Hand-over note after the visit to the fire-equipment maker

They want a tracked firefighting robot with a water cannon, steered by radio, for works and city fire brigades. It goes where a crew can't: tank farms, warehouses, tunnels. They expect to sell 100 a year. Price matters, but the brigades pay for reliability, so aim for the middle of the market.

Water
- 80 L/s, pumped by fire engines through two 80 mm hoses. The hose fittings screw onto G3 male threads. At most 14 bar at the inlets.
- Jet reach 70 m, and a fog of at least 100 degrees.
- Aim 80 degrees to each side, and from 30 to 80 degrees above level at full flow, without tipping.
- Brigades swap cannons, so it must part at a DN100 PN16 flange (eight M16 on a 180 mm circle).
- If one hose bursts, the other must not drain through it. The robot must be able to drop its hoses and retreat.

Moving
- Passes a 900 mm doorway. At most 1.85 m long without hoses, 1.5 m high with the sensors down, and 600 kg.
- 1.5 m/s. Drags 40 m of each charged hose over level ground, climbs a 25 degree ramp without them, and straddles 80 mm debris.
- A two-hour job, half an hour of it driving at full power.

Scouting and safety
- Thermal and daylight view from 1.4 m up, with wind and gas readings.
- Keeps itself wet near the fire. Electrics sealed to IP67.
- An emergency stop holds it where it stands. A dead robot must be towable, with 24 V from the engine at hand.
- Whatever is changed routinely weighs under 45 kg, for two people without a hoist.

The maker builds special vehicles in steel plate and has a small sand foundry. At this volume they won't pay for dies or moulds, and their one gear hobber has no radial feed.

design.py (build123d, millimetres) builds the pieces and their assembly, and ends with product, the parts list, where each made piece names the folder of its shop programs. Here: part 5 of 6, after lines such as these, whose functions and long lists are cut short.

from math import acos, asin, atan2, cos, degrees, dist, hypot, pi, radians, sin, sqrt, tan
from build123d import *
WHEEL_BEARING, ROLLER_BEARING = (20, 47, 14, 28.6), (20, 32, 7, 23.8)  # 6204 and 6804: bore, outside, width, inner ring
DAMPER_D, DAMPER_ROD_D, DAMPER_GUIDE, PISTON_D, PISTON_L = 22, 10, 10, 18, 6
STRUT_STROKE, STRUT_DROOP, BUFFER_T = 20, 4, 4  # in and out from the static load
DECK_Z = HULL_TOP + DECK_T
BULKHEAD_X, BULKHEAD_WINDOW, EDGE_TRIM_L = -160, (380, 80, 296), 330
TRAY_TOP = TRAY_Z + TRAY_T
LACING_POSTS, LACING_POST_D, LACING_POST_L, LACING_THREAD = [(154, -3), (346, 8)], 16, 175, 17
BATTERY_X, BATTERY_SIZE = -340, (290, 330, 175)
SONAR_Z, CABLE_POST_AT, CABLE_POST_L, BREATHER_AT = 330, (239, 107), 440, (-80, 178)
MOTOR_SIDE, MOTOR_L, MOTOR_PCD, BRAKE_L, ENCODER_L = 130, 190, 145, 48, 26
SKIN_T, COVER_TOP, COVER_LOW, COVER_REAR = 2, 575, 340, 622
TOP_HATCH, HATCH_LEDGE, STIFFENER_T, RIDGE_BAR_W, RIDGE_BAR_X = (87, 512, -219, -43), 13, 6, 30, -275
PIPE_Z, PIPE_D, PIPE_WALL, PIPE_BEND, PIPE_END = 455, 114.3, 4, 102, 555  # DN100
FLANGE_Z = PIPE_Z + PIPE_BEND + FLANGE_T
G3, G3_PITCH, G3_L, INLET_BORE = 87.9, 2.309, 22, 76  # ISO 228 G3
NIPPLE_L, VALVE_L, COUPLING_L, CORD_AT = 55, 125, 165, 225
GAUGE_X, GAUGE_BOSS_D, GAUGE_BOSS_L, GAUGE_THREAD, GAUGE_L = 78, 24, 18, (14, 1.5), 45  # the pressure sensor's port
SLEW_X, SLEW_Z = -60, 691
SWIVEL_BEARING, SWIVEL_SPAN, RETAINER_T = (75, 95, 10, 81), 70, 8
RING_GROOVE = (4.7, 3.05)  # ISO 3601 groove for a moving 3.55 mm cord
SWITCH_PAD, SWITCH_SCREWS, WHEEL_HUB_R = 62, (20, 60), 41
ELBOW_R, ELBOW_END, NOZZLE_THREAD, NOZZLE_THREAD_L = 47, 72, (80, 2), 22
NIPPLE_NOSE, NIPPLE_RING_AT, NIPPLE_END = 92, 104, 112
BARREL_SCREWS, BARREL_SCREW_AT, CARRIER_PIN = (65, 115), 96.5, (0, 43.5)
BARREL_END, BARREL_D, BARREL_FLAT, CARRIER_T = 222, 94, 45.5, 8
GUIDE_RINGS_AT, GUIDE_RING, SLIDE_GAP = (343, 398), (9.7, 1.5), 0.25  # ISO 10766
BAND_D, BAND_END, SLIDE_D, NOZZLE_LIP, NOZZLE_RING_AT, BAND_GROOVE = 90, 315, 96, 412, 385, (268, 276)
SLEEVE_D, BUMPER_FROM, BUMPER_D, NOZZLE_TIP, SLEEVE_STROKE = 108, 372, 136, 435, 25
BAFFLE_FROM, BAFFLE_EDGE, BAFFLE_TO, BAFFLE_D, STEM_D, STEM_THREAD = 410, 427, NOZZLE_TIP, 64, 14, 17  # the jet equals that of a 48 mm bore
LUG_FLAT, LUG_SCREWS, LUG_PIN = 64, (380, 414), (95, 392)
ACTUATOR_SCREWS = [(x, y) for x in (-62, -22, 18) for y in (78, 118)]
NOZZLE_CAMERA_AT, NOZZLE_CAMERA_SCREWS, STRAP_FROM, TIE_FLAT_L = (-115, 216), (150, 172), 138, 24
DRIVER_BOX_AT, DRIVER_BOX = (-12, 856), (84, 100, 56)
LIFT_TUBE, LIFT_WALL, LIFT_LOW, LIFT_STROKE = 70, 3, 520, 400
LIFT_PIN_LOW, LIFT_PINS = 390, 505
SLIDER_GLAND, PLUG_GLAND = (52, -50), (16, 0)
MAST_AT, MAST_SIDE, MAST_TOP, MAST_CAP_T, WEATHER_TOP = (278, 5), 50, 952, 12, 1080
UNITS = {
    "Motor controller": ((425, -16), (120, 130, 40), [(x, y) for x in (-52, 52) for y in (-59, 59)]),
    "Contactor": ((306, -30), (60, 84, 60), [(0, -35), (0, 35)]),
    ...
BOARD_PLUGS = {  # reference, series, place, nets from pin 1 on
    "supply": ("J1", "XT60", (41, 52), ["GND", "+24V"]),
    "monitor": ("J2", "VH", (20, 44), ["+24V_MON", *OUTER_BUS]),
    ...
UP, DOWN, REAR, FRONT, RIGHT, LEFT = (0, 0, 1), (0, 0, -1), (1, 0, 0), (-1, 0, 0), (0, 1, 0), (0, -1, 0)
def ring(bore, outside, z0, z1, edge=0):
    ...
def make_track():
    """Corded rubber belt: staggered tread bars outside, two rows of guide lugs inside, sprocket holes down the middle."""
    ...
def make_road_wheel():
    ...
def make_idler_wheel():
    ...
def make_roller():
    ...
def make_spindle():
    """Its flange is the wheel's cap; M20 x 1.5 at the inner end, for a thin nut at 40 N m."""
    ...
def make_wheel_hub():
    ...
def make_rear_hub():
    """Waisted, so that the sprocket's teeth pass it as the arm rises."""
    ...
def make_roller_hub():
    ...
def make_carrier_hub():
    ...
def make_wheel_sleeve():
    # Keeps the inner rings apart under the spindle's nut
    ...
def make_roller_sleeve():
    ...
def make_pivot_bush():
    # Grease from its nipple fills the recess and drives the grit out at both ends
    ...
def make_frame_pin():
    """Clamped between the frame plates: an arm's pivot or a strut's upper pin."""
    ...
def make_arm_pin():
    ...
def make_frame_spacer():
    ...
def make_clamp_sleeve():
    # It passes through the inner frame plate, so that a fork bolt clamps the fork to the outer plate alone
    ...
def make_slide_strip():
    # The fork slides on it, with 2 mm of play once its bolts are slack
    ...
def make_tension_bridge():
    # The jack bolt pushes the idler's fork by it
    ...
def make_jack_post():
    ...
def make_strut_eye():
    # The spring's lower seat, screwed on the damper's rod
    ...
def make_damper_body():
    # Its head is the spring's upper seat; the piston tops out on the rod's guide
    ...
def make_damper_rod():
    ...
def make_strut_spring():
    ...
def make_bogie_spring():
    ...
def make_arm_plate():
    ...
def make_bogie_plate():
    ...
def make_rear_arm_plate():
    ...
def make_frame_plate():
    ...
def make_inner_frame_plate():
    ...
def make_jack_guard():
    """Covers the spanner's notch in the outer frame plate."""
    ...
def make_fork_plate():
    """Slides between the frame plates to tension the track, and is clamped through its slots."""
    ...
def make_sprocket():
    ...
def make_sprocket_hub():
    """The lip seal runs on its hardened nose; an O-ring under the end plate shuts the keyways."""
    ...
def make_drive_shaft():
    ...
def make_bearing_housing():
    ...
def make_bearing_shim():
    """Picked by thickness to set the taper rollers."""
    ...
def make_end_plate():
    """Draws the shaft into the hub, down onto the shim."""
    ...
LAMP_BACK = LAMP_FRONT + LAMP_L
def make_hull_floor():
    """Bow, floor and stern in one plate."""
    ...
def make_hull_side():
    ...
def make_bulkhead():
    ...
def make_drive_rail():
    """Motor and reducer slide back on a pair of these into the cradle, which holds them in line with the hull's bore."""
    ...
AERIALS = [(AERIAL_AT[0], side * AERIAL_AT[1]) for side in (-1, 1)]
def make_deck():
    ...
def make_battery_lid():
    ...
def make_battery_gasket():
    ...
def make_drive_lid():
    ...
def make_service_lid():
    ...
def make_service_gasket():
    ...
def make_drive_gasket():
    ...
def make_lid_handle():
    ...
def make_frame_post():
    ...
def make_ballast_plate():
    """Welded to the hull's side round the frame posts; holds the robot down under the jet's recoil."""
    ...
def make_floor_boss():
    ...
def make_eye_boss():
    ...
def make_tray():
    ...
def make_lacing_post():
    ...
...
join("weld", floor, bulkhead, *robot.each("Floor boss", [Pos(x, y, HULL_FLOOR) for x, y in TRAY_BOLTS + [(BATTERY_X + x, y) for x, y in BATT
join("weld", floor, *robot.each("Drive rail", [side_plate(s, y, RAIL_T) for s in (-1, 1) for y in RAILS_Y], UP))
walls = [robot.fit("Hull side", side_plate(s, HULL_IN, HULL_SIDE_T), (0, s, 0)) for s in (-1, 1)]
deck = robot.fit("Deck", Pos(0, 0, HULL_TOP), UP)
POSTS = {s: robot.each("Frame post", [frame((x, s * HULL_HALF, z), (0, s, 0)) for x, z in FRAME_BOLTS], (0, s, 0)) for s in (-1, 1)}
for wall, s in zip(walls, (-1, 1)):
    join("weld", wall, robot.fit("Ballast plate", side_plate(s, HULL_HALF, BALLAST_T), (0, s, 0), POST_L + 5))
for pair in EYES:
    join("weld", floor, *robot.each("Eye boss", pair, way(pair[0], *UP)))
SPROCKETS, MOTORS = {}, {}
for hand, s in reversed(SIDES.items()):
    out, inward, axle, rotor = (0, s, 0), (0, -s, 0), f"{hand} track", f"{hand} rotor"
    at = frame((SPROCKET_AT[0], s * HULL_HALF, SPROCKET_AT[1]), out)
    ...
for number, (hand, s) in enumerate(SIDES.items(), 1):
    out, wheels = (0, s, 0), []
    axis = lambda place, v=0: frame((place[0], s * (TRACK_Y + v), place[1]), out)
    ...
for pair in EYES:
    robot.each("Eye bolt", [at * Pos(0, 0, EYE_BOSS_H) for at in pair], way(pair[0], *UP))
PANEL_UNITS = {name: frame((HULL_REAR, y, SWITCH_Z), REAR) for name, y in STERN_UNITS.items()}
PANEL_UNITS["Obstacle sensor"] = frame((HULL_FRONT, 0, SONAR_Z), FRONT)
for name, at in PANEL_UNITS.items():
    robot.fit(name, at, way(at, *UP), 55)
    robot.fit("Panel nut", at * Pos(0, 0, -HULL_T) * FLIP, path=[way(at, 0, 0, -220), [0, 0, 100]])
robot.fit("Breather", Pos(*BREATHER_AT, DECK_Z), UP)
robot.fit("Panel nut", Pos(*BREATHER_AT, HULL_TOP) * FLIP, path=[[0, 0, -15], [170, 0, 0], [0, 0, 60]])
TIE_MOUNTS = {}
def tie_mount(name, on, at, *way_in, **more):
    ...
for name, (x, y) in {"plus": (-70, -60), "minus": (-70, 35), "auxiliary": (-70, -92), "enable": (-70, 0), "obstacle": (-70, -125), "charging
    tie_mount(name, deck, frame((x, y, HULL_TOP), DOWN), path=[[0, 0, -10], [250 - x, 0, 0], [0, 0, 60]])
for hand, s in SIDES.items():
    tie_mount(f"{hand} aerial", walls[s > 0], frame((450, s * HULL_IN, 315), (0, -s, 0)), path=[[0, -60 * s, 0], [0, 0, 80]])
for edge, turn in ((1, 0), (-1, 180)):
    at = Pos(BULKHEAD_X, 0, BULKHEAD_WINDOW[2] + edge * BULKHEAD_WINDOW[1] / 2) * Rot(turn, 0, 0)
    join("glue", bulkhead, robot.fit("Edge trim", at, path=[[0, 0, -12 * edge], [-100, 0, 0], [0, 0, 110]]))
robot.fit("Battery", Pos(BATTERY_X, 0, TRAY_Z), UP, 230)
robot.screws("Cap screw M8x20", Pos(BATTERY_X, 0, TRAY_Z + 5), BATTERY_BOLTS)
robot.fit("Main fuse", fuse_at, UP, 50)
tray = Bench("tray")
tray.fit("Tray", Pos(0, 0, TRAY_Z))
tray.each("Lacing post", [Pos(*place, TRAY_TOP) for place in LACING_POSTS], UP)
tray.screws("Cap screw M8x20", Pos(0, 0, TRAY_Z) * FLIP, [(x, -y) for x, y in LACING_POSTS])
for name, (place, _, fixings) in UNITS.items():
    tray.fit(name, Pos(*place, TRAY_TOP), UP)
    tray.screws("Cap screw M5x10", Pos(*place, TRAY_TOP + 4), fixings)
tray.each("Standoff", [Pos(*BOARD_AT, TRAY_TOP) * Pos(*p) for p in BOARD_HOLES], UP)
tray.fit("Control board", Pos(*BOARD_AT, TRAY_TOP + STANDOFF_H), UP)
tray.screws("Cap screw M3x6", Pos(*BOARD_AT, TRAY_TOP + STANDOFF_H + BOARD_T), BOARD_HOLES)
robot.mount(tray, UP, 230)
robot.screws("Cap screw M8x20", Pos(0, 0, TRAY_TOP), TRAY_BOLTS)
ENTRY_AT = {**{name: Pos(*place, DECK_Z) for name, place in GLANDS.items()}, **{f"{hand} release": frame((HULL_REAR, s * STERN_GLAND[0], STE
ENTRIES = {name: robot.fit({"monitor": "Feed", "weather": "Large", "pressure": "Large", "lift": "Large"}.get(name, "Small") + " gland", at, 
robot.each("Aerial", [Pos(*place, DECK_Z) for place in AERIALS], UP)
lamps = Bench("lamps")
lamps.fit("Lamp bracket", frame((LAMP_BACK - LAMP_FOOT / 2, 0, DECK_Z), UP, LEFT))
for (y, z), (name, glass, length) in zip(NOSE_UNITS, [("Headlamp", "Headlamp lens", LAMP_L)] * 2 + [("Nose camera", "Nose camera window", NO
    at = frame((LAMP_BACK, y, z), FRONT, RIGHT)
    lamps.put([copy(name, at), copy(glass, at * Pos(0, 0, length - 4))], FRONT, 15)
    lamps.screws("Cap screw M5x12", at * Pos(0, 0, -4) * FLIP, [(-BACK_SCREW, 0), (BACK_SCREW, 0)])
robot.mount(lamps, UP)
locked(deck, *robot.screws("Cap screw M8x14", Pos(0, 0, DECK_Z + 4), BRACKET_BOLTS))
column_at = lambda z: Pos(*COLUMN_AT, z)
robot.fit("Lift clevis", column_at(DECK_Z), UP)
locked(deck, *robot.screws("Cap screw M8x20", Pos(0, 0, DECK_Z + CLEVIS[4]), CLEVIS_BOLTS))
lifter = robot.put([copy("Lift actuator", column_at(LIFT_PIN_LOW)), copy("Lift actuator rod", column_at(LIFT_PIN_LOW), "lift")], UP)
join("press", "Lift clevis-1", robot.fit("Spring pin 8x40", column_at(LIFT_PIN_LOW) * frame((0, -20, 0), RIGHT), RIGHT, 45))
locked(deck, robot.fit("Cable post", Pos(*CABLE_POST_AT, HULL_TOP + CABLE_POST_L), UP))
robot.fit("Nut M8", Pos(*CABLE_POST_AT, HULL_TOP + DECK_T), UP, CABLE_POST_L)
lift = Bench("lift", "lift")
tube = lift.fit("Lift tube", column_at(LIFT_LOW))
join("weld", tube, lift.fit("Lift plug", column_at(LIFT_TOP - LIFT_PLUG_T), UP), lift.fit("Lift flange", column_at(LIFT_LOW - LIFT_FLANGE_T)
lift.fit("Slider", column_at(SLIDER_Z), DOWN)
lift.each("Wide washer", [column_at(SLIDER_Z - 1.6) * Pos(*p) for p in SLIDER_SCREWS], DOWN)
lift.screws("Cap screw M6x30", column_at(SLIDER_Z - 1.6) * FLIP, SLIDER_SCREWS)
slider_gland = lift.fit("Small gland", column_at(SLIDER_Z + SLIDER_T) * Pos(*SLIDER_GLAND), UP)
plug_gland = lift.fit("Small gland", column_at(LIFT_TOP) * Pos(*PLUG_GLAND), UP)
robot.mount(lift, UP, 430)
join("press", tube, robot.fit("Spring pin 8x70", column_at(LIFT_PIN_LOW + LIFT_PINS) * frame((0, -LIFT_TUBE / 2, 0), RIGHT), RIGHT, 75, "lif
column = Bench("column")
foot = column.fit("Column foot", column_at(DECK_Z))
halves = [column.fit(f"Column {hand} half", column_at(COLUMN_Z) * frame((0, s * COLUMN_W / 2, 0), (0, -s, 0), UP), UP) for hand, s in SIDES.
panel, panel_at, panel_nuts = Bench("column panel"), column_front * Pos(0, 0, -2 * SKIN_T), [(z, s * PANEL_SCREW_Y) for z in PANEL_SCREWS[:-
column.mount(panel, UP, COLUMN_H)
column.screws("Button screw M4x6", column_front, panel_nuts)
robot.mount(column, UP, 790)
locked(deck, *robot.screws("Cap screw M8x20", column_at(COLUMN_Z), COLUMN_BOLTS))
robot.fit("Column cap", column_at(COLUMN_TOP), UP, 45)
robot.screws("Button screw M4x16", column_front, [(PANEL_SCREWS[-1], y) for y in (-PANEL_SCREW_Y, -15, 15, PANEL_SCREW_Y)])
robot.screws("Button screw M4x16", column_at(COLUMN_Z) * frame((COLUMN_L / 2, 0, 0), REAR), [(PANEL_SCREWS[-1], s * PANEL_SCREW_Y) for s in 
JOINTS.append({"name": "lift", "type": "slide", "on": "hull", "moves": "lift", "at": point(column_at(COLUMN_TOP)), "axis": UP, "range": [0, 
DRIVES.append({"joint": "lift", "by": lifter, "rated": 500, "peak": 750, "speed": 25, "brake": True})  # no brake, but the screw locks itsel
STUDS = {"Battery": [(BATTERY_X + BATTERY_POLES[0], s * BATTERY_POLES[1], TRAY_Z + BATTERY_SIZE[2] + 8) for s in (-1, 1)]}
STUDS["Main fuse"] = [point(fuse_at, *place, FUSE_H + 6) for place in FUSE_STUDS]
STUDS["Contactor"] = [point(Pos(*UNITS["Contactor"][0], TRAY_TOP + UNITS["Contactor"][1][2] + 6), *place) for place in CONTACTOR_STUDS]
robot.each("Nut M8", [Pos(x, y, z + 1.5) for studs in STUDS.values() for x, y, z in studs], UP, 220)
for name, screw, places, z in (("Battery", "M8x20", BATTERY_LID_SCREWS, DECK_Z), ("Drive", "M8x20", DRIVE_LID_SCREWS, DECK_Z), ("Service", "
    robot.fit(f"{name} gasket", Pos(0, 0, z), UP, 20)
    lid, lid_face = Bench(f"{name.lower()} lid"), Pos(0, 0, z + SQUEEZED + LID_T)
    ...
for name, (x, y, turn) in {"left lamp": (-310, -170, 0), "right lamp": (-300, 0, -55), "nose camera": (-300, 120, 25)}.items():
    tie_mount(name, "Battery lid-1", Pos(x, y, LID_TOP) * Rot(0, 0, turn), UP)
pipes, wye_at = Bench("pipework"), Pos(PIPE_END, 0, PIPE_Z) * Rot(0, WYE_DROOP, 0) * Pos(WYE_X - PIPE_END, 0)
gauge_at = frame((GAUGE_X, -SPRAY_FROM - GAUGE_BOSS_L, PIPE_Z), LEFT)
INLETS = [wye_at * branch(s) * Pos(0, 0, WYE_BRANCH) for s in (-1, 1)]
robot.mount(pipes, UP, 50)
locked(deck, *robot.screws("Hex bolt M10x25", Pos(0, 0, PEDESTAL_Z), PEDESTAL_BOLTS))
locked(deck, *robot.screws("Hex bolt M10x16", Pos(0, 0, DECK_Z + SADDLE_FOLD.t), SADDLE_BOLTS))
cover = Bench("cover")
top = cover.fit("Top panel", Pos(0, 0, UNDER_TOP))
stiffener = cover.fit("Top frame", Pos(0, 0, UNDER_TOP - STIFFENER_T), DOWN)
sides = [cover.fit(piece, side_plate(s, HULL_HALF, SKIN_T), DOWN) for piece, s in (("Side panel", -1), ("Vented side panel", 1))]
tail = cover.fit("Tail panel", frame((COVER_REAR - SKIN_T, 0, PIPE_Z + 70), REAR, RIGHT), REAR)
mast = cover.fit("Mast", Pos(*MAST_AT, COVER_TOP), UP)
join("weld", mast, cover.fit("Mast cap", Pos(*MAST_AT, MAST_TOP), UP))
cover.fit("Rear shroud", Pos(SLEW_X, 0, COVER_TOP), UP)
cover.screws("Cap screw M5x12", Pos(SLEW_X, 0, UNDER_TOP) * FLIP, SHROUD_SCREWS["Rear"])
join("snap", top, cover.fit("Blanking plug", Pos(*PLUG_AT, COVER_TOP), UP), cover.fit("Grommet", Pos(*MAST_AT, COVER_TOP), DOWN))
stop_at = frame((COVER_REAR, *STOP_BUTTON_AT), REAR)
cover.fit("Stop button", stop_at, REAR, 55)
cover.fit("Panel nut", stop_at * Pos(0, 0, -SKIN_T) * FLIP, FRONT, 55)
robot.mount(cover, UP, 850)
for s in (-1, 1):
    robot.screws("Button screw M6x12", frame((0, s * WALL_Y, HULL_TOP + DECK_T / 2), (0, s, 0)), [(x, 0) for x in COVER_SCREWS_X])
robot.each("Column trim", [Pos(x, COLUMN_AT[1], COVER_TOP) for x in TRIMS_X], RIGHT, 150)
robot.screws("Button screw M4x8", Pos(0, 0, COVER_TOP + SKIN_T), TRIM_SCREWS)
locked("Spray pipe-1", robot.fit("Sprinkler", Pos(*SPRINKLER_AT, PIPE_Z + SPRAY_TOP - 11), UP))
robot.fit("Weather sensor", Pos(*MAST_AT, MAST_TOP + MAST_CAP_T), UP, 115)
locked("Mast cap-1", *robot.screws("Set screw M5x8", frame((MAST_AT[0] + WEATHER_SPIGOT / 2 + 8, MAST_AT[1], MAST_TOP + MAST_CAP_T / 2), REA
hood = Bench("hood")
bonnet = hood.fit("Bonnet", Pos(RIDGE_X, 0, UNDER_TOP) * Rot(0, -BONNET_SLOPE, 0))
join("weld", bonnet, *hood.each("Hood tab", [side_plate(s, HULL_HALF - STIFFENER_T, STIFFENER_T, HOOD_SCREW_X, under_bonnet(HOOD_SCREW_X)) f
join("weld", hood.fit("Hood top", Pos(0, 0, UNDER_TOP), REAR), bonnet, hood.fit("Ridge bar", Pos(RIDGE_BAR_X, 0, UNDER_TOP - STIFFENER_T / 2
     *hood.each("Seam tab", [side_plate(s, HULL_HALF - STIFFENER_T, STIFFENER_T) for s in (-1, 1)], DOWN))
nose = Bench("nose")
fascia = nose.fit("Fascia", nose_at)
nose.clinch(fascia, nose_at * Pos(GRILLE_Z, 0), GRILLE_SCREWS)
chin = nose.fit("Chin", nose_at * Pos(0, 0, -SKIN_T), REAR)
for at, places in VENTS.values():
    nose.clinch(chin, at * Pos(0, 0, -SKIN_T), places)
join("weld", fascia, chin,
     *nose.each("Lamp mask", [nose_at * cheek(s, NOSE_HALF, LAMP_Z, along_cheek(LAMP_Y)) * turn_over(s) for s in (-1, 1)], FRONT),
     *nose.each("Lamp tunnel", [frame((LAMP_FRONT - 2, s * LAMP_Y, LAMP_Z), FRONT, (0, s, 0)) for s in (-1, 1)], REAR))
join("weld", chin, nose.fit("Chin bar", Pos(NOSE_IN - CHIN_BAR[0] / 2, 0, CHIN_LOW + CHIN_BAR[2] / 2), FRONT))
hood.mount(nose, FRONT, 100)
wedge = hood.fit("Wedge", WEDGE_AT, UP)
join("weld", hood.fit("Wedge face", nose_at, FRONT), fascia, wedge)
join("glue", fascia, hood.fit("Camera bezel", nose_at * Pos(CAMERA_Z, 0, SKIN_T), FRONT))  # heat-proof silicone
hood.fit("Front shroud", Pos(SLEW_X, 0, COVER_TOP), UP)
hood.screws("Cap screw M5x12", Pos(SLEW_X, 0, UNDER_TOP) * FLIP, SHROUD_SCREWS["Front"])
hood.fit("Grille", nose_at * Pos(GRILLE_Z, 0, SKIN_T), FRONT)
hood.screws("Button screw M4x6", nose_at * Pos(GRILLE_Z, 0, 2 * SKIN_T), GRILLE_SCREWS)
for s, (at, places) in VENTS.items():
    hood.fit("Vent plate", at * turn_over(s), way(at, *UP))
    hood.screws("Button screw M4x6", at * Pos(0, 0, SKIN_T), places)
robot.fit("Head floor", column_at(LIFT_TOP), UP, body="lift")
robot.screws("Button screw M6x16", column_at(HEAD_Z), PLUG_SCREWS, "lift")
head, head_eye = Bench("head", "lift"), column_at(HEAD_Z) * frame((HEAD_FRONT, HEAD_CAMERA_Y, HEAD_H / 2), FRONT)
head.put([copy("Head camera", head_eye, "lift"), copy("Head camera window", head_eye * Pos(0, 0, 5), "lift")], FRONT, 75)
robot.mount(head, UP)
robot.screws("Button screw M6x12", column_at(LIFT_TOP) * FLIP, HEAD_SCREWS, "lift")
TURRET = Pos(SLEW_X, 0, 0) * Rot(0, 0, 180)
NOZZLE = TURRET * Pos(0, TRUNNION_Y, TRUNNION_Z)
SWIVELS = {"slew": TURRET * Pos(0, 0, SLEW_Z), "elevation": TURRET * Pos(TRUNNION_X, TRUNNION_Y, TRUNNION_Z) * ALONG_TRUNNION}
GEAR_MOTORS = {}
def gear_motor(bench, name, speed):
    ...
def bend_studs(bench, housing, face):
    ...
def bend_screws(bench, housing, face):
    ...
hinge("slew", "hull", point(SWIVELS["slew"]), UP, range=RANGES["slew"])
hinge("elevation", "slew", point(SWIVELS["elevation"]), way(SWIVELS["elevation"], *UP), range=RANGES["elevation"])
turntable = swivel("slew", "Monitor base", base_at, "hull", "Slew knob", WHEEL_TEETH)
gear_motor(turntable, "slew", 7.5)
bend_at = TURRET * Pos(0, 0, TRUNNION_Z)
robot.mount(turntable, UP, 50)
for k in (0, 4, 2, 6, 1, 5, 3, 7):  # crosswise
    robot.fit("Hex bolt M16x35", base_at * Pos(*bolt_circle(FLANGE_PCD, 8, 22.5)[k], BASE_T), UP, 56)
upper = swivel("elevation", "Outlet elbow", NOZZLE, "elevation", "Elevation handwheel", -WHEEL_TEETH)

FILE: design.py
bend_studs(upper, "Swivel housing-2", bend_at * BEND_FACES[1])
upper.fit("Monitor bend", bend_at, way(TURRET, *REAR), 20, "slew")
bend_screws(upper, "Swivel housing-2", bend_at * BEND_FACES[1])
locked("Monitor bend-1", upper.fit("Drain plug", bend_at * BEND_DRAIN * FLIP, DOWN, 10, "slew"))
gear_motor(upper, "elevation", 5)
robot.mount(upper, UP, 20)
bend_screws(robot, "Swivel housing-1", bend_at * BEND_FACES[0])
box, plate_at = Bench("driver box", "slew"), TURRET * frame((0, -BOSS_BACK, 0), LEFT)
box_at = TURRET * Pos(DRIVER_BOX_AT[0], -BOSS_BACK - 4 - DRIVER_BOX[2] / 2, DRIVER_BOX_AT[1])
box.fit("Driver box", box_at)
box.fit("Box plate", plate_at, way(plate_at, *DOWN))
box.screws("Cap screw M5x12", plate_at * FLIP, [(x, -z) for x, z in BOX_SCREWS])
robot.mount(box, way(plate_at, *UP))
robot.screws("Cap screw M5x12", plate_at * Pos(0, SLEW_Z, 4), PLATE_SCREWS, "slew")

nozzle, jet = Bench("nozzle", "elevation"), lambda z: NOZZLE * Pos(0, 0, z)
nozzle.fit("Barrel", NOZZLE)
nozzle.fit("O ring 70x3", jet((SPIDER_SEAT + SPIDER_AT) / 2), UP, 45)
core = Bench("baffle stem", "elevation")
core.fit("Spider", jet(SPIDER_AT))
core.fit("Baffle stem", jet(BODY_FROM), UP)
locked("Baffle stem-1", *core.screws("Button screw M8x30", jet(SPIDER_AT) * FLIP, [(0, 0)]))
nozzle.mount(core, UP, 45)
join("press", "Barrel-1", nozzle.fit("Spring pin 3x12", jet(BARREL_END - 6) * Pos(*CARRIER_PIN), UP, 10))
nozzle.fit("Actuator carrier", jet(BARREL_END), UP, 180)
nozzle.fit("Nozzle body", NOZZLE, UP, 200)
nozzle.fit("Guide ring", jet(GUIDE_RINGS_AT[0]), UP, 72)
nozzle.fit("O ring 90x3.55", jet(NOZZLE_RING_AT + RING_GROOVE[0] / 2), UP, 28)
nozzle.fit("Guide ring", jet(GUIDE_RINGS_AT[1]), UP, 16)
pusher = nozzle.put([copy("Nozzle actuator", NOZZLE, "elevation"), copy("Nozzle actuator rod", NOZZLE, "pattern")], UP)
nozzle.screws("Cap screw M5x16", jet(BARREL_END) * FLIP, [(x, -y) for x, y in ACTUATOR_SCREWS])
sleeve = Bench("sleeve", "pattern")
sleeve.fit("Nozzle sleeve", NOZZLE)
sleeve.fit("Sleeve lug", NOZZLE * frame((-LUG_T / 2, 0, 0), REAR, RIGHT), way(NOZZLE, *RIGHT))
locked("Nozzle sleeve-1", *sleeve.screws("Cap screw M5x16", NOZZLE * frame((0, LUG_FLAT + LUG_FOOT, 0), RIGHT), [(0, -z) for z in LUG_SCREWS]))
nozzle.mount(sleeve, UP, 100)
join("press", pusher[1], nozzle.fit("Spring pin 6x22", NOZZLE * frame((-11, *LUG_PIN), REAR), way(NOZZLE, *REAR), 25, "pattern"))
nozzle.fit("Baffle", NOZZLE, UP, 50)
locked("Baffle stem-1", *nozzle.screws("Button screw M8x35", jet(BAFFLE_TO - 4), [(0, 0)]))
sight = Bench("nozzle camera", "elevation")
strap_at, lens_at = NOZZLE * frame((0, -BARREL_FLAT, NOZZLE_CAMERA_SCREWS[1]), LEFT), NOZZLE * Pos(0, *NOZZLE_CAMERA_AT)
sight.fit("Camera bracket", strap_at)
sight.put([copy("Nozzle camera", lens_at, "elevation"), copy("Nozzle camera window", lens_at * Pos(0, 0, NOZZLE_CAMERA_L - 4), "elevation")], UP, 15)
sight.screws("Cap screw M5x12", lens_at * Pos(0, 0, -CAMERA_FOLD.t) * FLIP, [(-BACK_SCREW, 0), (BACK_SCREW, 0)])
nozzle.mount(sight, way(strap_at, *UP))
nozzle.screws("Button screw M5x12", strap_at * Pos(0, 0, CAMERA_FOLD.t), [(0, z - NOZZLE_CAMERA_SCREWS[1]) for z in NOZZLE_CAMERA_SCREWS])
robot.fit("O ring 69x3.55", jet(NIPPLE_RING_AT + RING_GROOVE[0] / 2), UP, 10, "elevation")
robot.mount(nozzle, UP, 45)
locked("Barrel-1", "Outlet nipple-1", "Nozzle body-1")
for angle in BARREL_SCREWS:
    locked("Barrel-1", *robot.screws("Button screw M6x10", jet(BARREL_SCREW_AT) * Rot(0, 0, angle) * frame((SEAT_R - 0.05 + 10, 0, 0), REAR), [(0, 0)], "elevation"))
tie_mount("nozzle camera", "Barrel-1", NOZZLE * frame((0, -BARREL_FLAT, ELBOW_END + TIE_FLAT_L / 2), LEFT, UP), way(strap_at, *UP), body="elevation")
JOINTS.append({"name": "pattern", "type": "slide", "on": "elevation", "moves": "pattern", "at": point(jet(BAND_END)), "axis": UP, "range": [0, SLEEVE_STROKE]})
DRIVES.append({"joint": "pattern", "by": pusher, "rated": 800, "peak": 1000, "speed": 6, "brake": True})  # no brake, but the screw locks itself

# ---- Hose inlets
for k, (hand, nipple) in enumerate(zip(SIDES, INLETS), 1):
    at = nipple * Pos(0, 0, NIPPLE_L - G3_L)
    valve, _ = robot.put([copy("Check valve", at), copy("Check flap", at, f"{hand} flap")], way(at, *UP))
    locked(f"Inlet nipple-{k}", valve)  # with the flap's hinge on top
    locked(valve, robot.fit("Hose coupling", at * Pos(0, 0, VALVE_L - G3_L), way(at, *UP)))
    hinge(f"{hand} flap", "hull", point(at, *FLAP_HINGE), way(at, *RIGHT), range=[0, 65], holds_by="load")

# ---- What comes off for service: the hood for lamps, camera, main fuses and battery, which lifts straight out with the monitor slewed right; the hatch for the blade fuses and the units on the tray
robot.mount(hood, path=[[0, 0, STIFFENER_T + 1], [-680, 0, 0]])
for s in (-1, 1):
    robot.each("Button screw M6x8", [frame((x, s * WALL_Y, z), (0, s, 0)) for x, z in HOOD_SCREWS], (0, s, 0), 9)
robot.fit("Top hatch", Pos(0, 0, UNDER_TOP), UP)
robot.screws("Button screw M4x8", Pos(0, 0, COVER_TOP), TOP_HATCH_SCREWS)

# ======== Wiring ========
# The key switch works the battery's remote input: with the key off its poles, and all behind them, are dead.
# 51.2 V, 120 A: battery > 150 A fuse on its pole > contactor > motor controller > three phases to each track motor, and 1 A to each hose release; the encoders return to it.
# 51.2 V, 25 A: battery > 30 A fuse on its pole > fuse block > charging socket (15 A of 25), converter, and the stop loop > contactor coil and the converter's enable.
#   The loop runs through the charging socket's cap and the stop button. Either takes the power from all six drives, and the track brakes fall.
# 24 V, 14 A of 20: converter > control board, with a blade fuse each for the monitor's driver box (7 A of 10), lift (2.5 of 4), brakes (1.6 of 3),
#   radio and processor (1.2 of 3), and headlamps and sensors (1.6 of 3). Electronic breakers cut off the monitor at 11 A and lamps and sensors at 4,
#   and the lift's bridge limits itself, so a short outside the hull leaves brakes and radio alive.
# 24 V, 1.6 A from a fire engine or a hand pack: release socket > 3 A fuse and diodes on the board > both brakes, so that a dead robot can be towed.
# The driver box runs slew, elevation and nozzle, and reads their encoders and limit switches.
# One CAN bus stays in the hull and joins radio, motor controller and board. A second runs from the board to the driver box and the weather, obstacle and pressure sensors.
# PoE, 48 V, 0.15 A each: radio > nose, nozzle and head cameras.
HARNESSES, IN_HULL, PIPED = [], "Column cap-1", "Hex bolt M10x16-2"  # every loom with an end in the hull is laid before the lids go on
PAIR, BUS_CABLE, VIDEO_CABLE = ("2x0.34 cable", 4.4), ("4x0.34 screened cable", 5.6), ("4x0.14 screened robot cable", 4.4)
VIDEO = [("TX+", 0.15), ("RX+", 0.15), ("TX-", 0.15), ("RX-", 0.15)]  # M12 D-coded
COLOURS = ["brown", "white", "blue", "black", "grey", "pink", "violet", "orange"]


def end(on, by, at, out, **more):
    return {"on": on, "by": by, "at": list(at), "out": list(out), **more}


def on_top(name, by, x, y, **more):
    (u, v), size, _ = UNITS[name]
    return end(f"{name}-1", by, (u + x, v + y, TRAY_TOP + size[2]), UP, **{"row": RIGHT, **more})


def socket(on, by, at, place, out):
    return end(on, by, point(at, *place), way(at, *out))


def on_board(name):
    return {"board": "Control board-1", "ref": BOARD_PLUGS[name][0], "keyed": "numbered sleeves"}


def from_board(name, amps):
    return [(net, 0.05 if net.startswith("CAN") else amps) for net in BOARD_PLUGS[name][3]]


def gland(name):
    return {"by": ENTRIES[name], "at": point(ENTRY_AT[name], 0, 0, 12), "along": way(ENTRY_AT[name], *UP)}


def tie(on, at, along):
    return {"tie": on, "at": list(at), "along": list(along)}


def mount(name, d):
    on, at = TIE_MOUNTS[name]
    return tie(on, point(at, 0, 0, TIE_MOUNT_H + d / 2 + 0.2), way(at, *REAR))


def loom(name, after, first, *route, cable=None, cores=(), wires=()):
    """One run from end to end. Along it: free lengths, holds, and points that the fitter leads it through."""
    *route, last = route
    holds = {f"hold {k}": stop for k, stop in enumerate(route) if isinstance(stop, dict)}
    harness = {"name": name, **({"after": after} if after else {}), "ends": {"a": first, "b": last}, "holds": holds,
               "runs": [["a", *[f"hold {k}" if isinstance(stop, dict) else stop for k, stop in enumerate(route)], "b"]]}
    if cable:
        listed = [[net, str(k), str(k), COLOURS[k - 1], amps] for k, (net, amps) in enumerate(cores, 1)]
        harness["cables"] = [{"kind": cable[0], "d": cable[1], "from": "a", "to": "b", **({"cores": listed} if cores else {"amps": 0.2})}]
    else:
        harness["wires"] = [[net, f"a.{k}", f"b.{k}", size, amps] for k, (net, size, amps) in enumerate(wires, 1)]
    HARNESSES.append(harness)


def stud(name, k, out):
    return end(f"{name}-1", "ring M8", STUDS[name][k], out, row=UP)


def laced(k, z, side, d):
    """Bound across a lacing post with lacing tape, on this side of it."""
    return {"by": "tape", "on": f"Lacing post-{k + 1}", "at": list(Vector(*LACING_POSTS[k], z) + Vector(side) * (0.2 + (LACING_POST_D + d) / 2)), "along": list(Vector(side).cross(Vector(UP)))}


# ---- Traction supply and stop circuit
loom("Battery plus", IN_HULL, stud("Main fuse", 0, REAR), 165, (BULKHEAD_X, -64, 320), mount("plus", 9), 280, laced(0, 214, LEFT, 9), 129, stud("Contactor", 0, FRONT), wires=[("F+", "25 mm2 silicone red", 120)])
loom("Battery minus", IN_HULL, stud("Battery", 1, REAR), 160, mount("minus", 9), 254, laced(0, 268, LEFT, 9), 201, laced(1, 262, LEFT, 9), 110, on_top("Motor controller", "ferrule", -12, 14), wires=[("B-", "25 mm2 silicone black", 120)])
loom("Contactor to controller", IN_HULL, stud("Contactor", 1, REAR), 104, (385, -30, 226), on_top("Motor controller", "ferrule", -12, -14), wires=[("P+", "25 mm2 silicone red", 120)])
loom("Fuse block plus", IN_HULL, stud("Main fuse", 1, REAR), 165, (BULKHEAD_X, -95, 320), mount("auxiliary", 5.5), 340, (110, -60, 305), on_top("Auxiliary fuse", "ferrule", -12, 14), wires=[("AUX+", "6 mm2 silicone red", 25)])
loom("Fuse block minus", IN_HULL, on_top("Motor controller", "ferrule", -36, 30), 60, laced(1, 218, RIGHT, 5.5), 220, (250, 0, 250), on_top("Auxiliary fuse", "ferrule", 13, 33), wires=[("B-", "6 mm2 silicone black", 25)])
loom("Converter input", IN_HULL, on_top("Auxiliary fuse", "ferrule", -10, 33, pitch=8, row=REAR), 170, (195, -15, 245), on_top("Converter", "ferrule", -4, 8, pitch=8, row=REAR),
     wires=[("CONV+", "2.5 mm2 red", 12), ("B-", "2.5 mm2 black", 12)])
loom("Board supply", IN_HULL, on_board("supply"), 220, (128, -20, 240), (140, 25, 232), on_top("Converter", "ferrule", -30, 22, pitch=8, row=REAR), wires=[("GND", "2.5 mm2 black", 14), ("+24V", "2.5 mm2 red", 14)])
loom("Charging", IN_HULL, on_top("Auxiliary fuse", "ferrule", 13, 16, pitch=8), 230, laced(1, 310, LEFT, 10.5), 210, mount("charging", 10.5), 140,
     {**socket("Charging socket-1", "lead", PANEL_UNITS["Charging socket"], (4, 0, -30), DOWN), "row": RIGHT, "pitch": 8}, wires=[("CHARGE+", "6 mm2 silicone red", 15), ("B-", "6 mm2 silicone black", 15)])
loom("Charging pilot", IN_HULL, on_top("Contactor", "JST XH 2", 19, -20, keyed="numbered sleeves"), 135, (305, -30, 275), laced(1, 290, LEFT, 4.4), 205, mount("pilot", 4.4), 150,
     socket("Charging socket-1", "lead", PANEL_UNITS["Charging socket"], (-6, 0, -30), DOWN), cable=PAIR, cores=[("CONTROL+", 0.5), ("CAPPED", 0.5)])
loom("Key", IN_HULL, socket("Key switch-1", "lead", PANEL_UNITS["Key switch"], (0, 0, -50), DOWN), 120, mount("key", 4.4), 195, laced(1, 314, RIGHT, 4.4), 195, laced(0, 316, RIGHT, 4.4), 240, mount("enable", 4.4), 115,
     end("Battery-1", "M8 3", (BATTERY_X + BATTERY_SIZE[0] / 2, 0, 300), REAR), cable=PAIR, cores=[("ON", 0.02), ("ON RETURN", 0.02)])
loom("Coil supply", IN_HULL, on_top("Auxiliary fuse", "ferrule", 1, 16, pitch=8), 180, (240, -62, 245), on_top("Contactor", "ferrule", 0, -20, pitch=8), wires=[("CONTROL+", "0.75 mm2 red", 0.5), ("B-", "0.75 mm2 black", 0.5)])
loom("Stop circuit", IN_HULL, on_top("Contactor", "JST XH 2", 4, 21, keyed="numbered sleeves"), 110, (308, 8, 268), laced(1, 282, RIGHT, 4.4), 300, (500, 110, 305), gland("stop"), 260, (520, 155, 470),
     {**socket("Stop button-1", "M8 3", stop_at, (0, 0, -50), DOWN), "fitted_in_place": True}, cable=PAIR, cores=[("CAPPED", 0.5), ("COIL", 0.5)])
loom("Converter enable", IN_HULL, on_top("Contactor", "ferrule", -14, 21), 115, (268, 20, 232), on_top("Converter", "ferrule", 24, 24), wires=[("COIL", "0.75 mm2 yellow", 0.01)])

# ---- Track motors and hose releases
for hand, s in SIDES.items():
    at, (stator, _, brake, encoder) = MOTORS[hand]
    x, y, z = point(at)
    loom(f"{hand} motor", IN_HULL, end(stator, "lead", (x - 44, y - 18 * s, z + MOTOR_SIDE / 2 + 7), (0, -s, 0), row=REAR, pitch=10), 180 + 15 * s, (412, s * 62 - 16, 262),
         on_top("Motor controller", "ferrule", 0, 44 * s, row=REAR, pitch=13), wires=[(f"{hand} {phase}", f"10 mm2 silicone {colour}", 60) for phase, colour in zip("UVW", ("yellow", "green", "blue"))])
    loom(f"{hand} encoder", IN_HULL, end(encoder, "lead", (x - MOTOR_L - BRAKE_L - 16, y - 29 * s, z), (0, -s, 0)), 285, (240, 84 * s, 232), (345, 64 * s - 12, 245),
         on_top("Motor controller", "JST XH 5", -36, 54 * s), cable=("5x0.14 screened cable", 4.6), cores=[(net, 0.1) for net in ("+5V", "0V", "A", "B", "Z")])
for k, ((hand, s), inlet) in enumerate(zip(SIDES.items(), INLETS), 1):
    loom(f"{hand} hose release", IN_HULL, on_top("Motor controller", "JST XH 2", 36, 40 * s, fitted_in_place=True, keyed="numbered sleeves"), 270 + 5 * s, (560, 70 * s, 235), gland(f"{hand} release"), 245, (790, 125 * s, 260),
         {**socket(f"Hose coupling-{k}", "M8 3", inlet, (57, 0, CORD_AT), REAR), "fitted_in_place": True}, cable=PAIR, cores=[("RELEASE+", 1), ("RELEASE-", 1)])
BRAKE_LEADS = {hand: end(copies[2], "lead", point(at, 48, 0, -MOTOR_L - BRAKE_L), FRONT) for hand, (at, copies) in MOTORS.items()}
loom("Left brake", IN_HULL, on_board("left brake"), 150, (140, -172, 235), BRAKE_LEADS["left"], cable=PAIR, cores=from_board("left brake", 0.8))
loom("Right brake", IN_HULL, on_board("right brake"), 238, laced(0, 282, FRONT, 4.4), 215, BRAKE_LEADS["right"], cable=PAIR, cores=from_board("right brake", 0.8))
loom("Brake release", IN_HULL, on_board("release"), 415, (165, -140, 285), (270, 12, 296), laced(1, 298, RIGHT, 4.4), 200, mount("release", 4.4), 140,
     socket("Release socket-1", "lead", PANEL_UNITS["Release socket"], (0, 0, -30), DOWN), cable=PAIR, cores=from_board("release", 1.6))
loom("Drive bus", IN_HULL, on_board("drives"), 315, (170, -70, 245), laced(1, 243, LEFT, 4.8), 130, on_top("Motor controller", "JST XH 3", 20, 0), cable=("3x0.25 screened cable", 4.8), cores=from_board("drives", 0.05))

# ---- Radio, lamps, cameras, sensors and lift
loom("Radio", IN_HULL, on_board("radio"), 170, (64, -30, 240), on_top("Radio", "JST XH 4", -20, -10), cable=BUS_CABLE, cores=from_board("radio", 1.1))
AERIAL_WAYS = {"left": (140, laced(0, 305, FRONT, 3), 435, (220, -190, 310)), "right": (480, (190, 170, 310))}
for k, (hand, place) in enumerate(zip(SIDES, AERIALS), 1):
    loom(f"{hand} aerial", IN_HULL, on_top("Radio", "SMA", 30, 16 * k + 8), *AERIAL_WAYS[hand], mount(f"{hand} aerial", 3), 235, (610, place[1], 300),
         end(f"Aerial-{k}", "SMA", (*place, DECK_Z - 18), DOWN), cable=("coax", 2.8))
loom("Obstacle sensor", IN_HULL, on_board("obstacle"), 250, (20, -120, 290), mount("obstacle", 5.6), 555, (-160, -125, 322), (-255, -122, 322), (-290, -80, 322), (-480, -5, 328),
     socket("Obstacle sensor-1", "M8 4", PANEL_UNITS["Obstacle sensor"], (0, 0, -14), DOWN), cable=BUS_CABLE, cores=from_board("obstacle", 0.1))
NOSE_SOCKETS = [end(name, "M12 4", (LAMP_BACK + 10, y, z), REAR, fitted_in_place=True, keyed="A and D coding") for name, (y, z) in zip(("Headlamp-1", "Headlamp-2", "Nose camera-1"), NOSE_UNITS)]
loom("Left lamp", IN_HULL, on_board("left lamp"), 305, (-40, -195, 235), gland("left lamp"), 220, (-180, -195, 415), mount("left lamp", 4.4), 195, NOSE_SOCKETS[0], cable=PAIR, cores=from_board("left lamp", 0.65))
loom("Right lamp", IN_HULL, on_board("right lamp"), 300, (-40, -165, 240), gland("right lamp"), 280, (-190, -120, 420), mount("right lamp", 4.4), 290, (-400, 150, 425), NOSE_SOCKETS[1], cable=PAIR, cores=from_board("right lamp", 0.65))
loom("Nose camera", IN_HULL, on_top("Radio", "M12 4", -28, 38), 355, (-30, 190, 265), gland("nose camera"), 235, (-190, 175, 425), mount("nose camera", 4.4), 275, (-420, 40, 480), NOSE_SOCKETS[2], cable=VIDEO_CABLE, cores=VIDEO)
ON_PIPE = {"by": "tape", "on": "Main pipe-1", "at": (80, 0, PIPE_Z + PIPE_D / 2 + 3), "along": RIGHT, "after": PIPED}
SENSOR_LOOP = [(110, 65, 540), (150, 85, 450), (185, 60, 530), (MAST_AT[0] - 8, MAST_AT[1], 555), (*MAST_AT, 640)]  # the spare length lets the plug come up out of the mast
loom("Weather sensor", IN_HULL, on_board("weather"), 245, (10, -175, 265), gland("weather"), 320, (40, -130, 490), ON_PIPE, 760, *SENSOR_LOOP,
     end("Weather sensor-1", "M12 4", (*MAST_AT, MAST_TOP + MAST_CAP_T - 110), DOWN, fitted_in_place=True), cable=BUS_CABLE, cores=from_board("weather", 0.15))
loom("Pressure sensor", IN_HULL, on_board("pressure"), 290, (-10, -150, 255), gland("pressure"), 232, (-50, -212, 440), (45, -200, 455),
     {**socket("Pressure sensor-1", "M12 4", gauge_at, (0, 0, GAUGE_L), UP), "fitted_in_place": True}, cable=BUS_CABLE, cores=from_board("pressure", 0.03))
loom("Lift", "Cable post-1", {**on_board("lift"), "fitted_in_place": True}, 210, laced(0, 286, REAR, 5.6), 240, (250, 90, 295), gland("lift"), 125, (275, 118, 440),
     socket("Lift actuator-1", "lead", column_at(LIFT_PIN_LOW), (-38, -17, 62), LEFT), cable=("2x0.75 cable", 5.6), cores=from_board("lift", 2.5))
ON_POST = [tie("Cable post-1", (CABLE_POST_AT[0] - 6.4, CABLE_POST_AT[1], z), UP) for z in (455, 615, 775)]
IN_TUBE = {"by": "glue", "on": "Lift tube-1", "at": point(column_at(LIFT_LOW + 20), LIFT_TUBE / 2 - LIFT_WALL - 2.4, 26), "along": UP}
loom("Head camera", "Spring pin 8x70-1", on_top("Radio", "M12 4", 2, 36), 235, (160, 100, 290), gland("head"), 90, ON_POST[0], 160, ON_POST[1], 160, ON_POST[2], 455, (280, 112, 850),
     {"by": slider_gland, "at": point(column_at(LIFT_LOW + 6), *SLIDER_GLAND), "along": DOWN}, 220, (320, 152, 445), IN_TUBE, 613,
     {"by": plug_gland, "at": point(column_at(LIFT_TOP + 12), *PLUG_GLAND), "along": UP}, 200, (322, 170, 1212), (338, 135, 1195),
     {**socket("Head camera-1", "M8 4", head_eye, (0, 0, -70), DOWN), "fitted_in_place": True}, cable=VIDEO_CABLE, cores=VIDEO)


# ---- Monitor
def turret(*places):
    return [point(TURRET, *place) for place in places]


def on_box(name, by):
    side, y, z = BOX_SOCKETS[name]
    return {**socket("Driver box-1", by, box_at, (side * (DRIVER_BOX[0] / 2 + 6), y, z), (side, 0, 0)), "keyed": "numbered sleeves"}


FEEDS = [{**socket("Driver box-1", plug, box_at, (x, -10, -DRIVER_BOX[1] / 2 - 6), DOWN), "fitted_in_place": True} for x, plug in zip(BOX_FEEDS, ("M12 power 4", "M12 4"))]
STAYS = [{**tie("Cable stay-1", (STAY_X + 2, y, FLANGE_Z - 30), UP), "after": PIPED} for y in (-8.2, 7.2)]
loom("Monitor supply", IN_HULL, on_board("monitor"), 280, (40, -125, 270), gland("monitor"), 290, (10, -105, 460), STAYS[0], 440, (58, -8, 618), (105, 40, 660), (60, 140, 660), FEEDS[0],
     cable=("4x1 screened robot cable", 7.5), cores=from_board("monitor", 7))
loom("Monitor video", IN_HULL, on_top("Radio", "M12 4", -28, 12), 245, gland("monitor video"), 275, (10, 105, 460), STAYS[1], 375, (58, 30, 625), (10, 125, 665), FEEDS[1], cable=VIDEO_CABLE, cores=VIDEO)
SERVO_CABLE, SERVO = ("8x0.25 screened cable", 6.4), [*[(net, 1.25) for net in ("M+", "M+", "M-", "M-")], ("+5V", 0.1), ("0V", 0.1), ("A", 0.02), ("B", 0.02)]
SWITCH_CABLE, LIMITS = ("4x0.25 cable", 4.7), [("+24V", 0.04), ("LOW", 0.01), ("0V", 0.04), ("HIGH", 0.01)]
MOTOR_SOCKETS = [socket(f"Gear motor-{k}", "M12 8", at, (36, 0, GEARMOTOR_SOCKET), REAR) for k, at in enumerate(GEAR_MOTORS.values(), 1)]
loom("Slew motor", None, on_box("slew", "M12 8"), 395, *turret((185, -135, 795), (215, -125, 690), (195, -90, 625)), MOTOR_SOCKETS[0], cable=SERVO_CABLE, cores=SERVO)
loom("Elevation motor", None, on_box("elevation", "M12 8"), 410, *turret((175, -130, 840), (230, -50, 785), (232, 20, 705)), MOTOR_SOCKETS[1], cable=SERVO_CABLE, cores=SERVO)
loom("Slew limits", None, on_box("slew limit", "M8 4"), 270, *turret((-120, -75, 805), (-85, 30, 760)), socket("Limit switch-1", "lead", SWIVELS["slew"], (-12.5, SWITCH_PAD + 8, 48), FRONT), cable=SWITCH_CABLE, cores=LIMITS)
loom("Elevation limits", None, on_box("elevation limit", "M8 4"), 540, *turret((-125, -70, 835), (-70, 70, 785), (60, 150, 780), (150, 178, 815)),
     socket("Limit switch-2", "lead", SWIVELS["elevation"], (7, SWITCH_PAD + 8, SWITCH_SCREWS[0] + 40), UP), cable=SWITCH_CABLE, cores=LIMITS)
loom("Nozzle actuator", None, {**on_box("nozzle", "M12 4"), "exit": way(TURRET, 0, 0.98, 0.2)}, 590, *turret((-110, 60, 900), (-135, 200, 975), (-135, 208, 1160)), socket("Nozzle actuator-1", "lead", NOZZLE, ACTUATOR_LEAD, FRONT),
     cable=("2x0.75 robot cable", 6.4), cores=[("M+", 2), ("M-", 2)])
loom("Nozzle camera", None, on_box("camera", "M8 4"), 385, *turret((-140, -65, 905), (-90, 35, 905), (-25, 55, 895)), mount("nozzle camera", 4.4), 123,
     socket("Nozzle camera-1", "M8 4", lens_at, (0, 0, -10), DOWN), cable=VIDEO_CABLE, cores=VIDEO)


def copies(name, piece):
    return [at * piece for at in AT[name]]


if __name__ == "__main__":
    assembly = Compound(children=[
        *copies("Hull floor", make_hull_floor()),  # Hull floor
        *copies("Hull side", make_hull_side()),  # Hull side
        *copies("Bulkhead", make_bulkhead()),  # Bulkhead
        *copies("Deck", make_deck()),  # Deck
        *copies("Battery lid", make_battery_lid()),  # Battery lid
        *copies("Drive lid", make_drive_lid()),  # Drive lid
        *copies("Service lid", make_service_lid()),  # Service lid
        *copies("Lid handle", make_lid_handle()),  # Lid handle
        *copies("Drive rail", make_drive_rail()),  # Drive rail
        *copies("Frame post", make_frame_post()),  # Frame post
        *copies("Ballast plate", make_ballast_plate()),  # Ballast plate
        *copies("Floor boss", make_floor_boss()),  # Floor boss
        *copies("Eye boss", make_eye_boss()),  # Eye boss
        *copies("Lamp bracket", make_lamp_bracket()),  # Lamp bracket
        *copies("Lamp tunnel", make_lamp_tunnel()),  # Lamp tunnel
        *copies("Battery gasket", make_battery_gasket()),  # Battery gasket
        *copies("Drive gasket", make_drive_gasket()),  # Drive gasket
        *copies("Service gasket", make_service_gasket()),  # Service gasket
        *copies("Frame plate", make_frame_plate()),  # Frame plate
        *copies("Inner frame plate", make_inner_frame_plate()),  # Inner frame plate
        *copies("Slide strip", make_slide_strip()),  # Slide strip
        *copies("Clamp sleeve", make_clamp_sleeve()),  # Clamp sleeve
        *copies("Fork plate", make_fork_plate()),  # Fork plate
        *copies("Bogie plate", make_bogie_plate()),  # Bogie plate
        *copies("Arm plate", make_arm_plate()),  # Arm plate
        *copies("Rear arm plate", make_rear_arm_plate()),  # Rear arm plate
        *copies("End plate", make_end_plate()),  # End plate
        *copies("Camera bracket", make_camera_bracket()),  # Camera bracket
        *copies("Wheel hub", make_wheel_hub()),  # Wheel hub
        *copies("Rear hub", make_rear_hub()),  # Rear hub
        *copies("Roller hub", make_roller_hub()),  # Roller hub

        *copies("Carrier hub", make_carrier_hub()),  # Carrier hub
        *copies("Spindle", make_spindle()),  # Spindle
        *copies("Strut eye", make_strut_eye()),  # Strut eye
        *copies("Jack post", make_jack_post()),  # Jack post
        *copies("Tension bridge", make_tension_bridge()),  # Tension bridge
        *copies("Frame spacer", make_frame_spacer()),  # Frame spacer
        *copies("Sprocket hub", make_sprocket_hub()),  # Sprocket hub
        *copies("Bearing housing", make_bearing_housing()),  # Bearing housing
        *copies("Wheel sleeve", make_wheel_sleeve()),  # Wheel sleeve
        *copies("Roller sleeve", make_roller_sleeve()),  # Roller sleeve
        *copies("Frame pin", make_frame_pin()),  # Frame pin
        *copies("Arm pin", make_arm_pin()),  # Arm pin
        *copies("Pivot bush", make_pivot_bush()),  # Pivot bush
        *copies("Worm wheel", make_worm_wheel()),  # Worm wheel
        *copies("Strut spring", make_strut_spring()),  # Strut spring
        *copies("Bogie spring", make_bogie_spring()),  # Bogie spring
        *copies("Sprocket", make_sprocket()),  # Sprocket
        *copies("Drive shaft", make_drive_shaft()),  # Drive shaft
        *copies("Road wheel", make_road_wheel()),  # Road wheel
        *copies("Idler wheel", make_idler_wheel()),  # Idler wheel
        *copies("Roller", make_roller()),  # Roller
        *copies("Worm cap", make_worm_cap()),  # Worm cap
        *copies("Slew knob", make_slew_knob()),  # Slew knob
        *copies("Elevation handwheel", make_elevation_handwheel()),  # Elevation handwheel
        *copies("Nozzle sleeve", make_nozzle_sleeve()),  # Nozzle sleeve
        *copies("Baffle", make_baffle()),  # Baffle
        *copies("Actuator carrier", make_actuator_carrier()),  # Actuator carrier
        *copies("Box plate", make_box_plate()),  # Box plate
        *copies("Head floor", make_head_floor()),  # Head floor
        *copies("Tray", make_tray()),  # Tray
        *copies("Lacing post", make_lacing_post()),  # Lacing post
        *copies("Camera bezel", make_camera_bezel()),  # Camera bezel
        *copies("Lift tube", make_lift_tube()),  # Lift tube
        *copies("Lift plug", make_lift_plug()),  # Lift plug
        *copies("Lift flange", make_lift_flange()),  # Lift flange
        *copies("Lift clevis", make_lift_clevis()),  # Lift clevis
        *copies("Retainer", make_retainer()),  # Retainer
        *copies("Sleeve lug", make_sleeve_lug()),  # Sleeve lug
        *copies("Top panel", make_top_panel()),  # Top panel
        *copies("Hood top", make_hood_top()),  # Hood top
        *copies("Column trim", make_column_trim()),  # Column trim
        *copies("Top hatch", make_top_hatch()),  # Top hatch
        *copies("Bonnet", make_bonnet()),  # Bonnet
        *copies("Side panel", make_side_panel()),  # Side panel
        *copies("Vented side panel", make_vented_side_panel()),  # Vented side panel
        *copies("Tail panel", make_tail_panel()),  # Tail panel
        *copies("Fascia", make_fascia()),  # Fascia
        *copies("Chin", make_chin()),  # Chin
        *copies("Vent plate", make_vent_plate()),  # Vent plate
        *copies("Column left half", make_column_left_half()),  # Column left half
        *copies("Column right half", make_column_right_half()),  # Column right half
        *copies("Wedge", make_wedge()),  # Wedge
        *copies("Wedge face", make_wedge_face()),  # Wedge face
        *copies("Lamp mask", make_lamp_mask()),  # Lamp mask
        *copies("Column panel", make_column_panel()),  # Column panel
        *copies("Grille", make_grille()),  # Grille
        *copies("Jack guard", make_jack_guard()),  # Jack guard
        *copies("Chin bar", make_chin_bar()),  # Chin bar
        *copies("Top frame", make_top_frame()),  # Top frame
        *copies("Ridge bar", make_ridge_bar()),  # Ridge bar
        *copies("Hood tab", make_hood_tab()),  # Hood tab
        *copies("Seam tab", make_seam_tab()),  # Seam tab
        *copies("Column foot", make_column_foot()),  # Column foot
        *copies("Mast", make_mast()),  # Mast
        *copies("Mast cap", make_mast_cap()),  # Mast cap
        *copies("Column cap", make_column_cap()),  # Column cap
        *copies("Slider", make_slider()),  # Slider
        *copies("Main pipe", make_main_pipe()),  # Main pipe
        *copies("Spray pipe", make_spray_pipe()),  # Spray pipe
        *copies("Gauge boss", make_gauge_boss()),  # Gauge boss
        *copies("Riser flange", make_riser_flange()),  # Riser flange
        *copies("Inlet wye", make_inlet_wye()),  # Inlet wye
        *copies("Inlet nipple", make_inlet_nipple()),  # Inlet nipple
        *copies("Pedestal", make_pedestal()),  # Pedestal
        *copies("Pedestal foot", make_pedestal_foot()),  # Pedestal foot
        *copies("Saddle", make_saddle()),  # Saddle
        *copies("Cable stay", make_cable_stay()),  # Cable stay
        *copies("Spider", make_spider()),  # Spider
        *copies("Baffle stem", make_baffle_stem()),  # Baffle stem
        *copies("Worm", make_worm()),  # Worm
        *copies("Bearing shim", make_bearing_shim()),  # Bearing shim
        *copies("Seal liner", make_seal_liner()),  # Seal liner
        *copies("Slew stop ring", make_slew_stop_ring()),  # Slew stop ring
        *copies("Elevation stop ring", make_elevation_stop_ring()),  # Elevation stop ring
        *copies("Stop pin", make_stop_pin()),  # Stop pin
        *copies("Monitor base", make_monitor_base()),  # Monitor base
        *copies("Swivel housing", make_swivel_housing()),  # Swivel housing
        *copies("Monitor bend", make_monitor_bend()),  # Monitor bend
        *copies("Outlet elbow", make_outlet_elbow()),  # Outlet elbow
        *copies("Sensor head", make_sensor_head()),  # Sensor head
        *copies("Front shroud", make_front_shroud()),  # Front shroud
        *copies("Rear shroud", make_rear_shroud()),  # Rear shroud
        *copies("Outlet nipple", make_outlet_nipple()),  # Outlet nipple
        *copies("Barrel", make_barrel()),  # Barrel
        *copies("Nozzle body", make_nozzle_body()),  # Nozzle body
        *copies("Control board", make_control_board()),  # Control board
        *copies("Track", make_track()),  # Track
        *copies("Reducer case", make_reducer_case()),  # Reducer case
        *copies("Reducer output", make_reducer_output()),  # Reducer output
        *copies("Reducer pinion", make_reducer_pinion()),  # Reducer pinion
        *copies("Motor stator", make_motor_stator()),  # Motor stator
        *copies("Motor rotor", make_motor_rotor()),  # Motor rotor
        *copies("Motor brake", make_motor_brake()),  # Motor brake
        *copies("Motor encoder", make_motor_encoder()),  # Motor encoder
        *copies("Taper cup", make_taper_cup()),  # Taper cup
        *copies("Taper cone", make_taper_cone()),  # Taper cone
        *copies("Shaft seal", make_shaft_seal()),  # Shaft seal
        *copies("Swivel outer ring", outer_ring(SWIVEL_BEARING)),  # Swivel outer ring
        *copies("Swivel inner ring", inner_ring(SWIVEL_BEARING)),  # Swivel inner ring
        *copies("Worm seal", make_worm_seal()),  # Worm seal
        *copies("Guide ring", make_guide_ring()),  # Guide ring
        *copies("Mist nozzle", make_mist_nozzle()),  # Mist nozzle
        *copies("Circlip", make_circlip()),  # Circlip
        *copies("Reducer key", make_reducer_key()),  # Reducer key
        *copies("Hub key", make_hub_key()),  # Hub key
        *copies("Damper body", make_damper_body()),  # Damper body
        *copies("Damper rod", make_damper_rod()),  # Damper rod
        *copies("Buffer", round_part(ring(DAMPER_ROD_D - 0.3, 20, 0, BUFFER_T))),  # Buffer
        *copies("Swivel key", make_swivel_key()),  # Swivel key
        *copies("Eye bush", make_eye_bush()),  # Eye bush
        *copies("Drain plug", make_drain_plug()),  # Drain plug
        *copies("Eye bolt", make_eye_bolt()),  # Eye bolt
        *copies("Small gland", make_small_gland()),  # Small gland
        *copies("Large gland", make_large_gland()),  # Large gland
        *copies("Feed gland", make_feed_gland()),  # Feed gland
        *copies("Wide washer", round_part(ring(6.4, 18, 0, 1.6))),  # Wide washer
        *copies("Grease nipple", make_grease_nipple()),  # Grease nipple
        *copies("Sealing washer M6", sealing_washer(6)),  # Sealing washer M6
        *copies("Sealing washer M8", sealing_washer(8)),  # Sealing washer M8
        *copies("Sealing washer M10", sealing_washer(10)),  # Sealing washer M10
        *copies("Spring pin 3x12", spring_pin(3, 12)),  # Spring pin 3x12
        *copies("Spring pin 5x20", spring_pin(5, 20)),  # Spring pin 5x20
        *copies("Spring pin 6x22", spring_pin(6, 22)),  # Spring pin 6x22
        *copies("Spring pin 8x40", spring_pin(8, 40)),  # Spring pin 8x40
        *copies("Spring pin 8x70", spring_pin(8, 70)),  # Spring pin 8x70
        *copies("Grommet", make_grommet()),  # Grommet
        *copies("Lock nut", make_lock_nut()),  # Lock nut
        *copies("Clinch nut", make_clinch_nut()),  # Clinch nut
        *copies("Tie mount", make_tie_mount()),  # Tie mount
        *copies("Standoff", make_standoff()),  # Standoff
        *copies("Panel nut", nut(22, 27, 5)),  # Panel nut
        *copies("Breather", make_breather()),  # Breather
        *copies("Blanking plug", make_blanking_plug()),  # Blanking plug
        *copies("Pipe elbow", make_pipe_elbow()),  # Pipe elbow
        *copies("Check valve", make_check_valve()),  # Check valve
        *copies("Check flap", make_check_flap()),  # Check flap
        *copies("Hose coupling", make_hose_coupling()),  # Hose coupling
        *copies("Sprinkler", make_sprinkler()),  # Sprinkler
        *copies("Drain valve", make_drain_valve()),  # Drain valve
        *copies("Gear motor", make_gear_motor()),  # Gear motor
        *copies("Gear motor shaft", make_gear_motor_shaft()),  # Gear motor shaft
        *copies("Limit switch", make_limit_switch()),  # Limit switch
        *copies("Nozzle actuator", make_nozzle_actuator()),  # Nozzle actuator
        *copies("Nozzle actuator rod", make_nozzle_actuator_rod()),  # Nozzle actuator rod
        *copies("Driver box", make_driver_box()),  # Driver box
        *copies("Lift actuator", make_lift_actuator()),  # Lift actuator
        *copies("Lift actuator rod", make_lift_actuator_rod()),  # Lift actuator rod
        *copies("Battery", make_battery()),  # Battery
        *copies("Motor controller", tray_unit("Motor controller")),  # Motor controller
        *copies("Contactor", tray_unit("Contactor", CONTACTOR_STUDS)),  # Contactor
        *copies("Main fuse", make_main_fuse()),  # Main fuse
        *copies("Edge trim", make_edge_trim()),  # Edge trim
        *copies("Auxiliary fuse", tray_unit("Auxiliary fuse")),  # Auxiliary fuse
        *copies("Converter", tray_unit("Converter")),  # Converter
        *copies("Radio", tray_unit("Radio")),  # Radio
        *copies("Stop button", make_stop_button()),  # Stop button
        *copies("Key switch", make_key_switch()),  # Key switch
        *copies("Charging socket", make_panel_socket()),  # Charging socket
        *copies("Release socket", make_panel_socket()),  # Release socket
        *copies("Pressure sensor", make_pressure_sensor()),  # Pressure sensor
        *copies("Obstacle sensor", make_obstacle_sensor()),  # Obstacle sensor
        *copies("Aerial", make_aerial()),  # Aerial
        *copies("Weather sensor", make_weather_sensor()),  # Weather sensor
        *copies("Headlamp", make_headlamp()),  # Headlamp
        *copies("Headlamp lens", round_part(ring(0, 60, 0, 4))),  # Headlamp lens
        *copies("Nose camera", make_nose_camera()),  # Nose camera
        *copies("Nose camera window", round_part(ring(0, 46, 0, 4))),  # Nose camera window
        *copies("Nozzle camera", make_nozzle_camera()),  # Nozzle camera
        *copies("Nozzle camera window", round_part(ring(0, 46, 0, 4))),  # Nozzle camera window
        *copies("Head camera", make_head_camera()),  # Head camera
        *copies("Head camera window", round_part(ring(0, 46, 0, 4))),  # Head camera window
        *copies("Hex bolt M8x25", hex_bolt(8, 25)),  # Hex bolt M8x25
        *copies("Hex bolt M10x16", hex_bolt(10, 16)),  # Hex bolt M10x16
        *copies("Hex bolt M10x25", hex_bolt(10, 25)),  # Hex bolt M10x25
        *copies("Hex bolt M10x35", hex_bolt(10, 35)),  # Hex bolt M10x35
        *copies("Hex bolt M10x70", hex_bolt(10, 70)),  # Hex bolt M10x70
        *copies("Hex bolt M10x90", hex_bolt(10, 90)),  # Hex bolt M10x90
        *copies("Hex bolt M12x100", hex_bolt(12, 100)),  # Hex bolt M12x100
        *copies("Hex bolt M16x35", hex_bolt(16, 35)),  # Hex bolt M16x35
        *copies("Hex bolt M16x55", hex_bolt(16, 55)),  # Hex bolt M16x55
        *copies("Cap screw M3x6", cap_screw(3, 6)),  # Cap screw M3x6
        *copies("Cap screw M4x10", cap_screw(4, 10)),  # Cap screw M4x10
        *copies("Cap screw M4x12", cap_screw(4, 12)),  # Cap screw M4x12
        *copies("Cap screw M5x10", cap_screw(5, 10)),  # Cap screw M5x10
        *copies("Cap screw M5x12", cap_screw(5, 12)),  # Cap screw M5x12
        *copies("Cap screw M5x16", cap_screw(5, 16)),  # Cap screw M5x16
        *copies("Cap screw M6x20", cap_screw(6, 20)),  # Cap screw M6x20
        *copies("Cap screw M6x25", cap_screw(6, 25)),  # Cap screw M6x25
        *copies("Cap screw M6x30", cap_screw(6, 30)),  # Cap screw M6x30
        *copies("Cap screw M8x14", cap_screw(8, 14)),  # Cap screw M8x14
        *copies("Cap screw M8x20", cap_screw(8, 20)),  # Cap screw M8x20
        *copies("Cap screw M8x30", cap_screw(8, 30)),  # Cap screw M8x30
        *copies("Button screw M3x10", button_screw(3, 10)),  # Button screw M3x10
        *copies("Button screw M4x6", button_screw(4, 6)),  # Button screw M4x6
        *copies("Button screw M4x8", button_screw(4, 8)),  # Button screw M4x8
        *copies("Button screw M4x16", button_screw(4, 16)),  # Button screw M4x16
        *copies("Button screw M5x12", button_screw(5, 12)),  # Button screw M5x12
        *copies("Button screw M6x8", button_screw(6, 8)),  # Button screw M6x8
        *copies("Button screw M6x10", button_screw(6, 10)),  # Button screw M6x10
        *copies("Button screw M6x12", button_screw(6, 12)),  # Button screw M6x12
        *copies("Button screw M6x16", button_screw(6, 16)),  # Button screw M6x16
        *copies("Button screw M6x20", button_screw(6, 20)),  # Button screw M6x20
        *copies("Button screw M8x10", button_screw(8, 10)),  # Button screw M8x10
        *copies("Button screw M8x30", button_screw(8, 30)),  # Button screw M8x30
        *copies("Button screw M8x35", button_screw(8, 35)),  # Button screw M8x35
        *copies("Set screw M5x8", set_screw(5, 8)),  # Set screw M5x8
        *copies("Set screw M6x30", set_screw(6, 30)),  # Set screw M6x30
        *copies("O ring 115x3", o_ring(115, 3)),  # O ring 115x3
        *copies("O ring 137x3", o_ring(137, 3)),  # O ring 137x3
        *copies("O ring 53x3", o_ring(53, 3)),  # O ring 53x3
        *copies("O ring 69x3.55", o_ring(69, 3.55)),  # O ring 69x3.55
        *copies("O ring 70x3", o_ring(70, 3)),  # O ring 70x3
        *copies("O ring 85x3", o_ring(85, 3)),  # O ring 85x3
        *copies("O ring 90x3.55", o_ring(90, 3.55)),  # O ring 90x3.55
        *copies("Wheel outer ring", outer_ring(WHEEL_BEARING)),  # Wheel outer ring
        *copies("Wheel inner ring", inner_ring(WHEEL_BEARING)),  # Wheel inner ring
        *copies("Roller outer ring", outer_ring(ROLLER_BEARING)),  # Roller outer ring
